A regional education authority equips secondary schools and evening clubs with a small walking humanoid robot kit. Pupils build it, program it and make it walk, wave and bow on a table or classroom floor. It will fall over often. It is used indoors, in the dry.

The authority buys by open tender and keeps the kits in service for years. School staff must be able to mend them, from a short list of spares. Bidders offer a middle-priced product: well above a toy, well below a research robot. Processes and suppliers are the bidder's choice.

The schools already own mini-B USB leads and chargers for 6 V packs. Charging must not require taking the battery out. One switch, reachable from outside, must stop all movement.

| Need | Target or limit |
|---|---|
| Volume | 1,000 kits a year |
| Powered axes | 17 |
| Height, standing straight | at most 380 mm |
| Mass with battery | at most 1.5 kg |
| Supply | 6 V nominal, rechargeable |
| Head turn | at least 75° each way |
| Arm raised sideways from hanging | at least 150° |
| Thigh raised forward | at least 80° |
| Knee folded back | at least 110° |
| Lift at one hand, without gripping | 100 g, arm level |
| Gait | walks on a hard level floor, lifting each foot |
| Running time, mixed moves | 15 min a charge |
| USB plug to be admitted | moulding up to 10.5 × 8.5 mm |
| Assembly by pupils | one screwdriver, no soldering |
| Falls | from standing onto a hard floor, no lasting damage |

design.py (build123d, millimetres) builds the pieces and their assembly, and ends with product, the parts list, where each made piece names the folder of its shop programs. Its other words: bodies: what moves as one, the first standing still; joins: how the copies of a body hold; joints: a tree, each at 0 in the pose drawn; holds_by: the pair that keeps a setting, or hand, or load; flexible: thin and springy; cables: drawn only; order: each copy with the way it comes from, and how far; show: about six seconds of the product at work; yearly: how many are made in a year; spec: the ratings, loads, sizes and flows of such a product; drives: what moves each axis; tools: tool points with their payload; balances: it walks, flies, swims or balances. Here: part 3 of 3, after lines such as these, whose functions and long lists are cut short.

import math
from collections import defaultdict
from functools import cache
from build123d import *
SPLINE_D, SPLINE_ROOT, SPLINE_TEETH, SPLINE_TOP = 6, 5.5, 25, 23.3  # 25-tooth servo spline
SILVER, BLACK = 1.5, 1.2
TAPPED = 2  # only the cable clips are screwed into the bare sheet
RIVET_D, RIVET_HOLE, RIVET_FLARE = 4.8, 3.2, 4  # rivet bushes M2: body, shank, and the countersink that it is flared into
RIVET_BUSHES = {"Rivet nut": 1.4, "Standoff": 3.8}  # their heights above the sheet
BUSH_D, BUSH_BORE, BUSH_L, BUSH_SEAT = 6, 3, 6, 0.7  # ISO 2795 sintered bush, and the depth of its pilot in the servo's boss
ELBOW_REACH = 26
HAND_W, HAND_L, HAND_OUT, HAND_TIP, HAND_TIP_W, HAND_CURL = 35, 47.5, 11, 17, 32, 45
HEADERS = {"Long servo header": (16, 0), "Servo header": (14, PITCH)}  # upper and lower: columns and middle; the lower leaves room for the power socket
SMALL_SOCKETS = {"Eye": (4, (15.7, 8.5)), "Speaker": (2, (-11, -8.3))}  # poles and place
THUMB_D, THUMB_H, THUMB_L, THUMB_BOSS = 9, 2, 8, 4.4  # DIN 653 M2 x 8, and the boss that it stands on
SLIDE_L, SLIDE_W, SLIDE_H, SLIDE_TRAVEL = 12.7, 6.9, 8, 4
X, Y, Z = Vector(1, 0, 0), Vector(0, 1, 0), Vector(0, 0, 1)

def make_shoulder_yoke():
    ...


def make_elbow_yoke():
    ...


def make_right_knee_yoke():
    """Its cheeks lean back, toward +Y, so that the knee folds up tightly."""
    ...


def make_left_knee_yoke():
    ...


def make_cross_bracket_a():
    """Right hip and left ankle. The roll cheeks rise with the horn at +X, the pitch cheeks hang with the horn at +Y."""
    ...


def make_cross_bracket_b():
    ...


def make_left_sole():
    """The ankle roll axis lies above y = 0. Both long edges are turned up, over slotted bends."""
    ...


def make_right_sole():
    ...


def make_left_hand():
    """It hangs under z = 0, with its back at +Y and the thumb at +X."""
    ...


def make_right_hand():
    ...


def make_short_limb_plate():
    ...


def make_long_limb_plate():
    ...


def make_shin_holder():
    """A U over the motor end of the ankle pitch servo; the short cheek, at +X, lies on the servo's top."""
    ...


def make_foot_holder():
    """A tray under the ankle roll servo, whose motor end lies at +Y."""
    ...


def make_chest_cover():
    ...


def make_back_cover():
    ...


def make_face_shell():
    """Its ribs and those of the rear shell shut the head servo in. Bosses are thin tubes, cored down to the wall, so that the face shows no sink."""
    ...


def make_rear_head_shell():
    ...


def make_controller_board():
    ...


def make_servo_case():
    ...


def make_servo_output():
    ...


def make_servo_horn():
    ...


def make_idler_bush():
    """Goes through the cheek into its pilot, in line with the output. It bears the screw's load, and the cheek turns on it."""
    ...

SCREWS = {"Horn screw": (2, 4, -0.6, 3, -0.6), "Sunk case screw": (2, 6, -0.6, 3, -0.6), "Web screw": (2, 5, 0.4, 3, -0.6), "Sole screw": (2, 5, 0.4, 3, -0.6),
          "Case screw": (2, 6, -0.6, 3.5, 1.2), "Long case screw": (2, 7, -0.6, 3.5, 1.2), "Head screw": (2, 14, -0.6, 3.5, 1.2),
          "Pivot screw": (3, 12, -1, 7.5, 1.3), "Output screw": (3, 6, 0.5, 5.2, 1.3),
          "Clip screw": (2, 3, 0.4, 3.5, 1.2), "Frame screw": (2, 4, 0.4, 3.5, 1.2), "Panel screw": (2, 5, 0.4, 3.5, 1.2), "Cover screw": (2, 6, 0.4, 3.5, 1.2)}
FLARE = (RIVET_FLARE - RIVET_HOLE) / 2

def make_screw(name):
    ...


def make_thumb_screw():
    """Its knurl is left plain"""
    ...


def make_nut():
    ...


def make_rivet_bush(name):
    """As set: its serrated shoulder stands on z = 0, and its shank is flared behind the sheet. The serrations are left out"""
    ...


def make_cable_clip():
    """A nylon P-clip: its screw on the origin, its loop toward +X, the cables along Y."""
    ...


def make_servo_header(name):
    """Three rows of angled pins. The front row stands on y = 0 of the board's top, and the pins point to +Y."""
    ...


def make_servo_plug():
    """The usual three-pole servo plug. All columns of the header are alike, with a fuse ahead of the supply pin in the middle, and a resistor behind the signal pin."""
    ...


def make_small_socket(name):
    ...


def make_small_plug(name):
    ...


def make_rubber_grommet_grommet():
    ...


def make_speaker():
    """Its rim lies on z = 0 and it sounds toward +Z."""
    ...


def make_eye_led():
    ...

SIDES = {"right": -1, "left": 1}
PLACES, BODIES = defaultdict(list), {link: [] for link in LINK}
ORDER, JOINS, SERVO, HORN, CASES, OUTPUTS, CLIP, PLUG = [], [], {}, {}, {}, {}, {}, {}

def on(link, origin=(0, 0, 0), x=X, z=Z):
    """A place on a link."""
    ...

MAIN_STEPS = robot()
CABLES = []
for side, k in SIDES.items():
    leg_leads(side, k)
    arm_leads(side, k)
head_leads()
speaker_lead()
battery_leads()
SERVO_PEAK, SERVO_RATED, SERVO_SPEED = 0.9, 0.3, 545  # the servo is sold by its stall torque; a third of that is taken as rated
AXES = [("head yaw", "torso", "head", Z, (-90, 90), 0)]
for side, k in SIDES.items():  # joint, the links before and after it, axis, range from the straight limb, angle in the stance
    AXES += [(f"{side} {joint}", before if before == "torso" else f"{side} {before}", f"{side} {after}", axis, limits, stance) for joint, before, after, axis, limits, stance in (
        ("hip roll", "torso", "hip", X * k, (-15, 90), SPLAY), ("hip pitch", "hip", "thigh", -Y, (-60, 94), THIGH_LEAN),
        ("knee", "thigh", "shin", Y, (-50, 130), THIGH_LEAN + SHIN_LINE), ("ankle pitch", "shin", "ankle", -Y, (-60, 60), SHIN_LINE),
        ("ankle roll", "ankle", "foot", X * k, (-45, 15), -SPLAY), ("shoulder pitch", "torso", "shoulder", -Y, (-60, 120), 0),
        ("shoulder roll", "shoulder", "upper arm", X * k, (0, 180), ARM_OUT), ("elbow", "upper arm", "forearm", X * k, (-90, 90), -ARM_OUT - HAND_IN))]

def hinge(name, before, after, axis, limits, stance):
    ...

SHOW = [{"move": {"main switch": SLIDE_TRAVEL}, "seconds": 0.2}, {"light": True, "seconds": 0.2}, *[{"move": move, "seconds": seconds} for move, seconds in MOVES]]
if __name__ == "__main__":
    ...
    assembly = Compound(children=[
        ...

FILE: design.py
        *[at * make_small_socket("Eye") for at in PLACES["Eye socket"]],  # Eye socket
        *[at * make_small_plug("Eye") for at in PLACES["Eye plug"]],  # Eye plug
        *[at * make_small_socket("Speaker") for at in PLACES["Speaker socket"]],  # Speaker socket
        *[at * make_small_plug("Speaker") for at in PLACES["Speaker plug"]],  # Speaker plug

        *[at * make_controller_board() for at in PLACES["Controller board"]],  # Controller board
        *[at * make_servo_header("Long servo header") for at in PLACES["Long servo header"]],  # Long servo header
        *[at * make_servo_header("Servo header") for at in PLACES["Servo header"]],  # Servo header
        *[at * make_servo_plug() for at in PLACES["Servo plug"]],  # Servo plug
        *[at * make_chest_cover() for at in PLACES["Chest cover"]],  # Chest cover
        *[at * make_speaker() for at in PLACES["Speaker"]],  # Speaker
        *[at * make_rubber_grommet_grommet() for at in PLACES["Grommet"]],  # Grommet
        *[at * make_back_cover() for at in PLACES["Back cover"]],  # Back cover
        *[at * make_face_shell() for at in PLACES["Face shell"]],  # Face shell
        *[at * make_rear_head_shell() for at in PLACES["Rear head shell"]],  # Rear head shell
        *[at * make_eye_led() for at in PLACES["Eye LED"]],  # Eye LED
        *[at * make_servo_case() for at in PLACES["Servo case"]],  # Servo case
        *[at * make_servo_output() for at in PLACES["Servo output"]],  # Servo output
        *[at * make_servo_horn() for at in PLACES["Servo horn"]],  # Servo horn
        *[at * make_idler_bush() for at in PLACES["Idler bush"]],  # Idler bush
        *[at * make_long_limb_plate() for at in PLACES["Long limb plate"]],  # Long limb plate
        *[at * make_short_limb_plate() for at in PLACES["Short limb plate"]],  # Short limb plate
        *[at * make_cross_bracket_a() for at in PLACES["Cross bracket A"]],  # Cross bracket A
        *[at * make_cross_bracket_b() for at in PLACES["Cross bracket B"]],  # Cross bracket B
        *[at * make_left_knee_yoke() for at in PLACES["Left knee yoke"]],  # Left knee yoke
        *[at * make_right_knee_yoke() for at in PLACES["Right knee yoke"]],  # Right knee yoke
        *[at * make_shin_holder() for at in PLACES["Shin holder"]],  # Shin holder
        *[at * make_foot_holder() for at in PLACES["Foot holder"]],  # Foot holder
        *[at * make_left_sole() for at in PLACES["Left sole"]],  # Left sole
        *[at * make_right_sole() for at in PLACES["Right sole"]],  # Right sole
        *[at * make_shoulder_yoke() for at in PLACES["Shoulder yoke"]],  # Shoulder yoke
        *[at * make_elbow_yoke() for at in PLACES["Elbow yoke"]],  # Elbow yoke
        *[at * make_left_hand() for at in PLACES["Left hand"]],  # Left hand
        *[at * make_right_hand() for at in PLACES["Right hand"]],  # Right hand
        *[at * make_cable_clip() for at in PLACES["Cable clip"]],  # Cable clip
        *[at * make_screw("Horn screw") for at in PLACES["Horn screw"]],  # Horn screw
        *[at * make_screw("Sunk case screw") for at in PLACES["Sunk case screw"]],  # Sunk case screw
        *[at * make_screw("Web screw") for at in PLACES["Web screw"]],  # Web screw
        *[at * make_screw("Sole screw") for at in PLACES["Sole screw"]],  # Sole screw
        *[at * make_screw("Case screw") for at in PLACES["Case screw"]],  # Case screw
        *[at * make_screw("Long case screw") for at in PLACES["Long case screw"]],  # Long case screw
        *[at * make_screw("Head screw") for at in PLACES["Head screw"]],  # Head screw
        *[at * make_screw("Pivot screw") for at in PLACES["Pivot screw"]],  # Pivot screw
        *[at * make_screw("Output screw") for at in PLACES["Output screw"]],  # Output screw
        *[at * make_screw("Clip screw") for at in PLACES["Clip screw"]],  # Clip screw
        *[at * make_screw("Frame screw") for at in PLACES["Frame screw"]],  # Frame screw
        *[at * make_screw("Panel screw") for at in PLACES["Panel screw"]],  # Panel screw
        *[at * make_screw("Cover screw") for at in PLACES["Cover screw"]],  # Cover screw
        *[at * make_thumb_screw() for at in PLACES["Thumb screw"]],  # Thumb screw
        *[at * make_nut() for at in PLACES["Nut"]],  # Nut
        *[at * make_rivet_bush("Rivet nut") for at in PLACES["Rivet nut"]],  # Rivet nut
        *[at * make_rivet_bush("Standoff") for at in PLACES["Standoff"]],  # Standoff
    ])

SHEET, SERVO_UNIT = "aluminium 5052-H32", "hobby servo VS-S092J, 38 x 19 x 38.5, 4 to 9 V, 0.9 N m, 180 deg"
SWITCH_UNIT = "slide switch SPDT, 12.7 x 6.9, 4 mm travel, lever 7, 2 A"


def made(names, material, finish):
    return {name: {"folder": name.lower().replace(" ", "_"), "material": material, "finish": finish} for name in names}


def bought_screw(piece, d, length, pitch, head, high):
    name = f"tapping screw {d} x {length}" if pitch < 0 else f"machine screw M{d} x {length} with locking patch"
    form = "flange" if head > 2 * d else "small pan" if high > 0 else "small countersunk"
    return {"bought": f"{name}, {form} head, cross recess", "material": "steel",
            "finish": "zinc steel" if piece == "Sole screw" else "blackened steel",
            "threads": [{"male": True, "d": d, "pitch": pitch, "from": [0, 0, min(high, 0)], "to": [0, 0, -length]}]}


def bought_bush(high):
    return {"bought": f"rivet bush M2, {RIVET_D} x {high}, serrated, for a {RIVET_HOLE} hole in {BLACK} sheet", "material": "steel", "finish": "zinc steel", "set": True,
            "threads": [{"male": False, "d": TAPPED, "pitch": 0.4, "from": [0, 0, high], "to": [0, 0, FLARE - BLACK]}]}


product = {
    "name": "Walking humanoid kit",
    "yearly": 1000,
    "pieces": made(["Left sole", "Right sole", "Cross bracket A", "Cross bracket B", "Left knee yoke", "Right knee yoke", "Shoulder yoke", "Elbow yoke", "Left hand", "Right hand"], SHEET, "anodised aluminium")
    | made(["Foot holder", "Shin holder", "Short limb plate", "Long limb plate", "Front plate", "Rear plate", "Deck", "Shoulder plate", "Battery drawer"], SHEET, "black anodised")
    | made(["Chest cover", "Back cover", "Face shell", "Rear head shell"], "ABS", "white plastic")
    | made(["Shoulder ring"], "acetal (POM)", "white plastic")
    | made(["Battery pad"], "foam", "black foam") | made(["Controller board"], "FR4", "green plastic")
    | {name: bought_screw(name, *sizes) for name, sizes in SCREWS.items()}
    | {name: bought_bush(high) for name, high in RIVET_BUSHES.items()} | {"Nut": {"bought": "ISO4032 M2", "finish": "blackened steel"}}
    | {f"{name} {part}": {"bought": f"JST GH {kind}, {poles} poles, 1.25 mm pitch, keyed and latching, 1 A", "material": "PA6", "finish": "white plastic", "grams": 0.1}
       for name, (poles, _) in SMALL_SOCKETS.items() for part, kind in (("socket", "upright board socket"), ("plug", "plug"))}
    | {name: {"bought": f"pin header 3x{columns}, 2.54 mm pitch, angled, 3 A a pin", "material": "PBT-GF30", "finish": "black plastic", "grams": 4} for name, (columns, _) in HEADERS.items()}
    | {"Servo case": {"bought": SERVO_UNIT, "material": "PA6-GF30", "finish": "black plastic", "grams": 41},
       "Servo output": {"bought": SERVO_UNIT, "material": "brass", "finish": "brass", "grams": 1,
                        "threads": [{"male": False, "d": 3, "pitch": 0.5, "from": [0, 0, SPLINE_TOP], "to": [0, 0, SPLINE_TOP - 6]}]},
       "Servo horn": {"bought": "servo horn, 20 mm disc, 25-tooth spline", "material": "PA6-GF30", "finish": "black plastic", "grams": 1},
       "Idler bush": {"bought": f"sintered bronze bush {BUSH_BORE} x {BUSH_D} x {BUSH_L}", "material": "sintered bronze", "finish": "bronze", "grams": 0.84},
       "Cable clip": {"bought": "nylon P-clip 5.6 mm, 5 wide, M2", "material": "PA6", "finish": "clear", "grams": 0.12, "flexible": True},
       "Thumb screw": {"bought": f"knurled thumb screw DIN 653 M2 x {THUMB_L}, low, head {THUMB_D} x {THUMB_H}", "material": "steel", "finish": "blackened steel",
                       "threads": [{"male": True, "d": TAPPED, "pitch": 0.4, "from": [0, 0, 0], "to": [0, 0, -THUMB_L]}]},
       "Servo plug": {"bought": "servo plug, 3 poles, 2.54 mm pitch, 3 A", "material": "PA6", "finish": "black plastic", "grams": 0.4},
       "Battery": {"bought": "NiMH battery pack 6 V 1600 mAh, five high-current 2/3 A cells, with a 14 AWG power lead and a charging lead behind a 3 A resettable fuse",
                   "material": "steel", "finish": "blue plastic", "grams": 115},
       "Battery plug": {"bought": "XT60 battery plug with a moulded right-angle hood, 2 poles, keyed, 30 A, 60 A peak", "material": "PA6", "finish": "black plastic", "grams": 5},
       "Power socket": {"bought": "XT60PW-M right-angle board socket, 2 poles, keyed, 30 A, 60 A peak", "material": "PA6", "finish": "black plastic", "grams": 4},
       "Charging plug": {"bought": "charging plug on the battery's lead, 2 poles, keyed, shrouded, 3 A", "material": "PA6", "finish": "black plastic", "grams": 0.5},
       "Switch body": {"bought": SWITCH_UNIT, "material": "zinc steel", "finish": "zinc steel", "grams": 1.5},
       "Switch lever": {"bought": SWITCH_UNIT, "material": "acetal (POM)", "finish": "black plastic", "grams": 0.3},
       "Speaker": {"bought": "small loudspeaker 28 x 5, 8 ohm, 2 W", "material": "zinc steel", "finish": "zinc steel", "grams": 5.5},
       "Grommet": {"bought": "rubber grommet for a 10 mm hole, 10 x 7, 1.5 mm panel", "material": "rubber", "finish": "black rubber"},
       "Eye LED": {"bought": "LED 3", "finish": "green plastic"}},
    "bodies": BODIES,
    "joins": JOINS,
    "joints": [hinge(*axis) for axis in AXES] + [{"name": "main switch", "type": "slide", "on": "torso", "moves": "switch", "at": list(on("switch", Z * SLIDE_H).position), "axis": list(-Y),
                                                  "range": [0, SLIDE_TRAVEL], "holds_by": ["Switch lever-1", "Switch body-1"]}],
    "drives": [{"joint": joint, "by": [CASES[joint], OUTPUTS[joint]], "rated": SERVO_RATED, "peak": SERVO_PEAK, "speed": SERVO_SPEED, "brake": False} for joint, *_ in AXES],
    "tools": [{"on": f"{side.title()} hand-1", "at": list(on(f"{side} forearm", Z * -(ELBOW_REACH + HAND_L)).position), "payload_kg": 0.1} for side in SIDES],
    "balances": True,
    # Each servo has its driver and potentiometer inside, and takes earth, 6 V and pulses (through 1 kilohm) by its own ribbon and 3 A plug from the header column in CHANNELS.
    # It draws 2.2 A stalled (0.9 N m x 9.5 rad/s / 6 V, through gears of 65 %) and 0.73 A at its rated torque: 37 A at the peak and 12.4 A rated for all 17.
    # Servo rail: battery 6 V, 14 AWG silicone wires, XT60 (30 A, 60 A peak), fuse F1 (25 A: it bears the peak for seconds, and opens if it lasts) and power MOSFET Q1 (1.4 milliohm), to the battery plane.
    # Each of the 30 columns has a resettable fuse of its own, for 12 V, which holds 1.5 A, passes a stall for seconds, and trips by the 3 A of pin and plug.
    # On a pinched lead it lets through some 32 A2s, of the 220 that a 26 AWG core bears; the other servos run on.
    # Logic rails, ahead of F1, through resettable fuse F2 (0.75 A, 16 V) and the main switch: 3.3 V, 0.2 A from U3; 5 V, 0.35 A from U4, to the amplifier.
    # At 7 V each of the two burns 0.7 W, in a SOT-223 case on the earth plane: 40 K of rise.
    # The main switch, on the back, is the stop: it carries 0.55 A, cuts the logic, and turns Q1 off, which cuts every drive. The battery's plug pulls straight out of the left flank.
    # Eyes: buffer U6, 8 mA each, two thin wires each, keyed four-pole plug. Speaker: amplifier U5, two thin wires, keyed two-pole plug. Charging: 1.6 A, by the lead at the right waist.
    # USB: the TVS array U7, under the socket, clamps both data lines and the 5 V of the lead, which the board only senses.
    # That 5 V turns on Q3, which feeds the pull-up of D+; without it the board puts no voltage on the socket, and the sense pin reads low.
    # The USB, gamepad and expansion sockets stand empty: their leads come with the accessories. The gamepad's stands in the middle of the board, 11 under the cover, for a plug of 6.3 and its wires.
    "cables": CABLES,
    "order": ORDER + MAIN_STEPS,
    "show": SHOW,
    "spec": {"grams": 1200, "volts": 6, "size": [None, None, 343]},
}
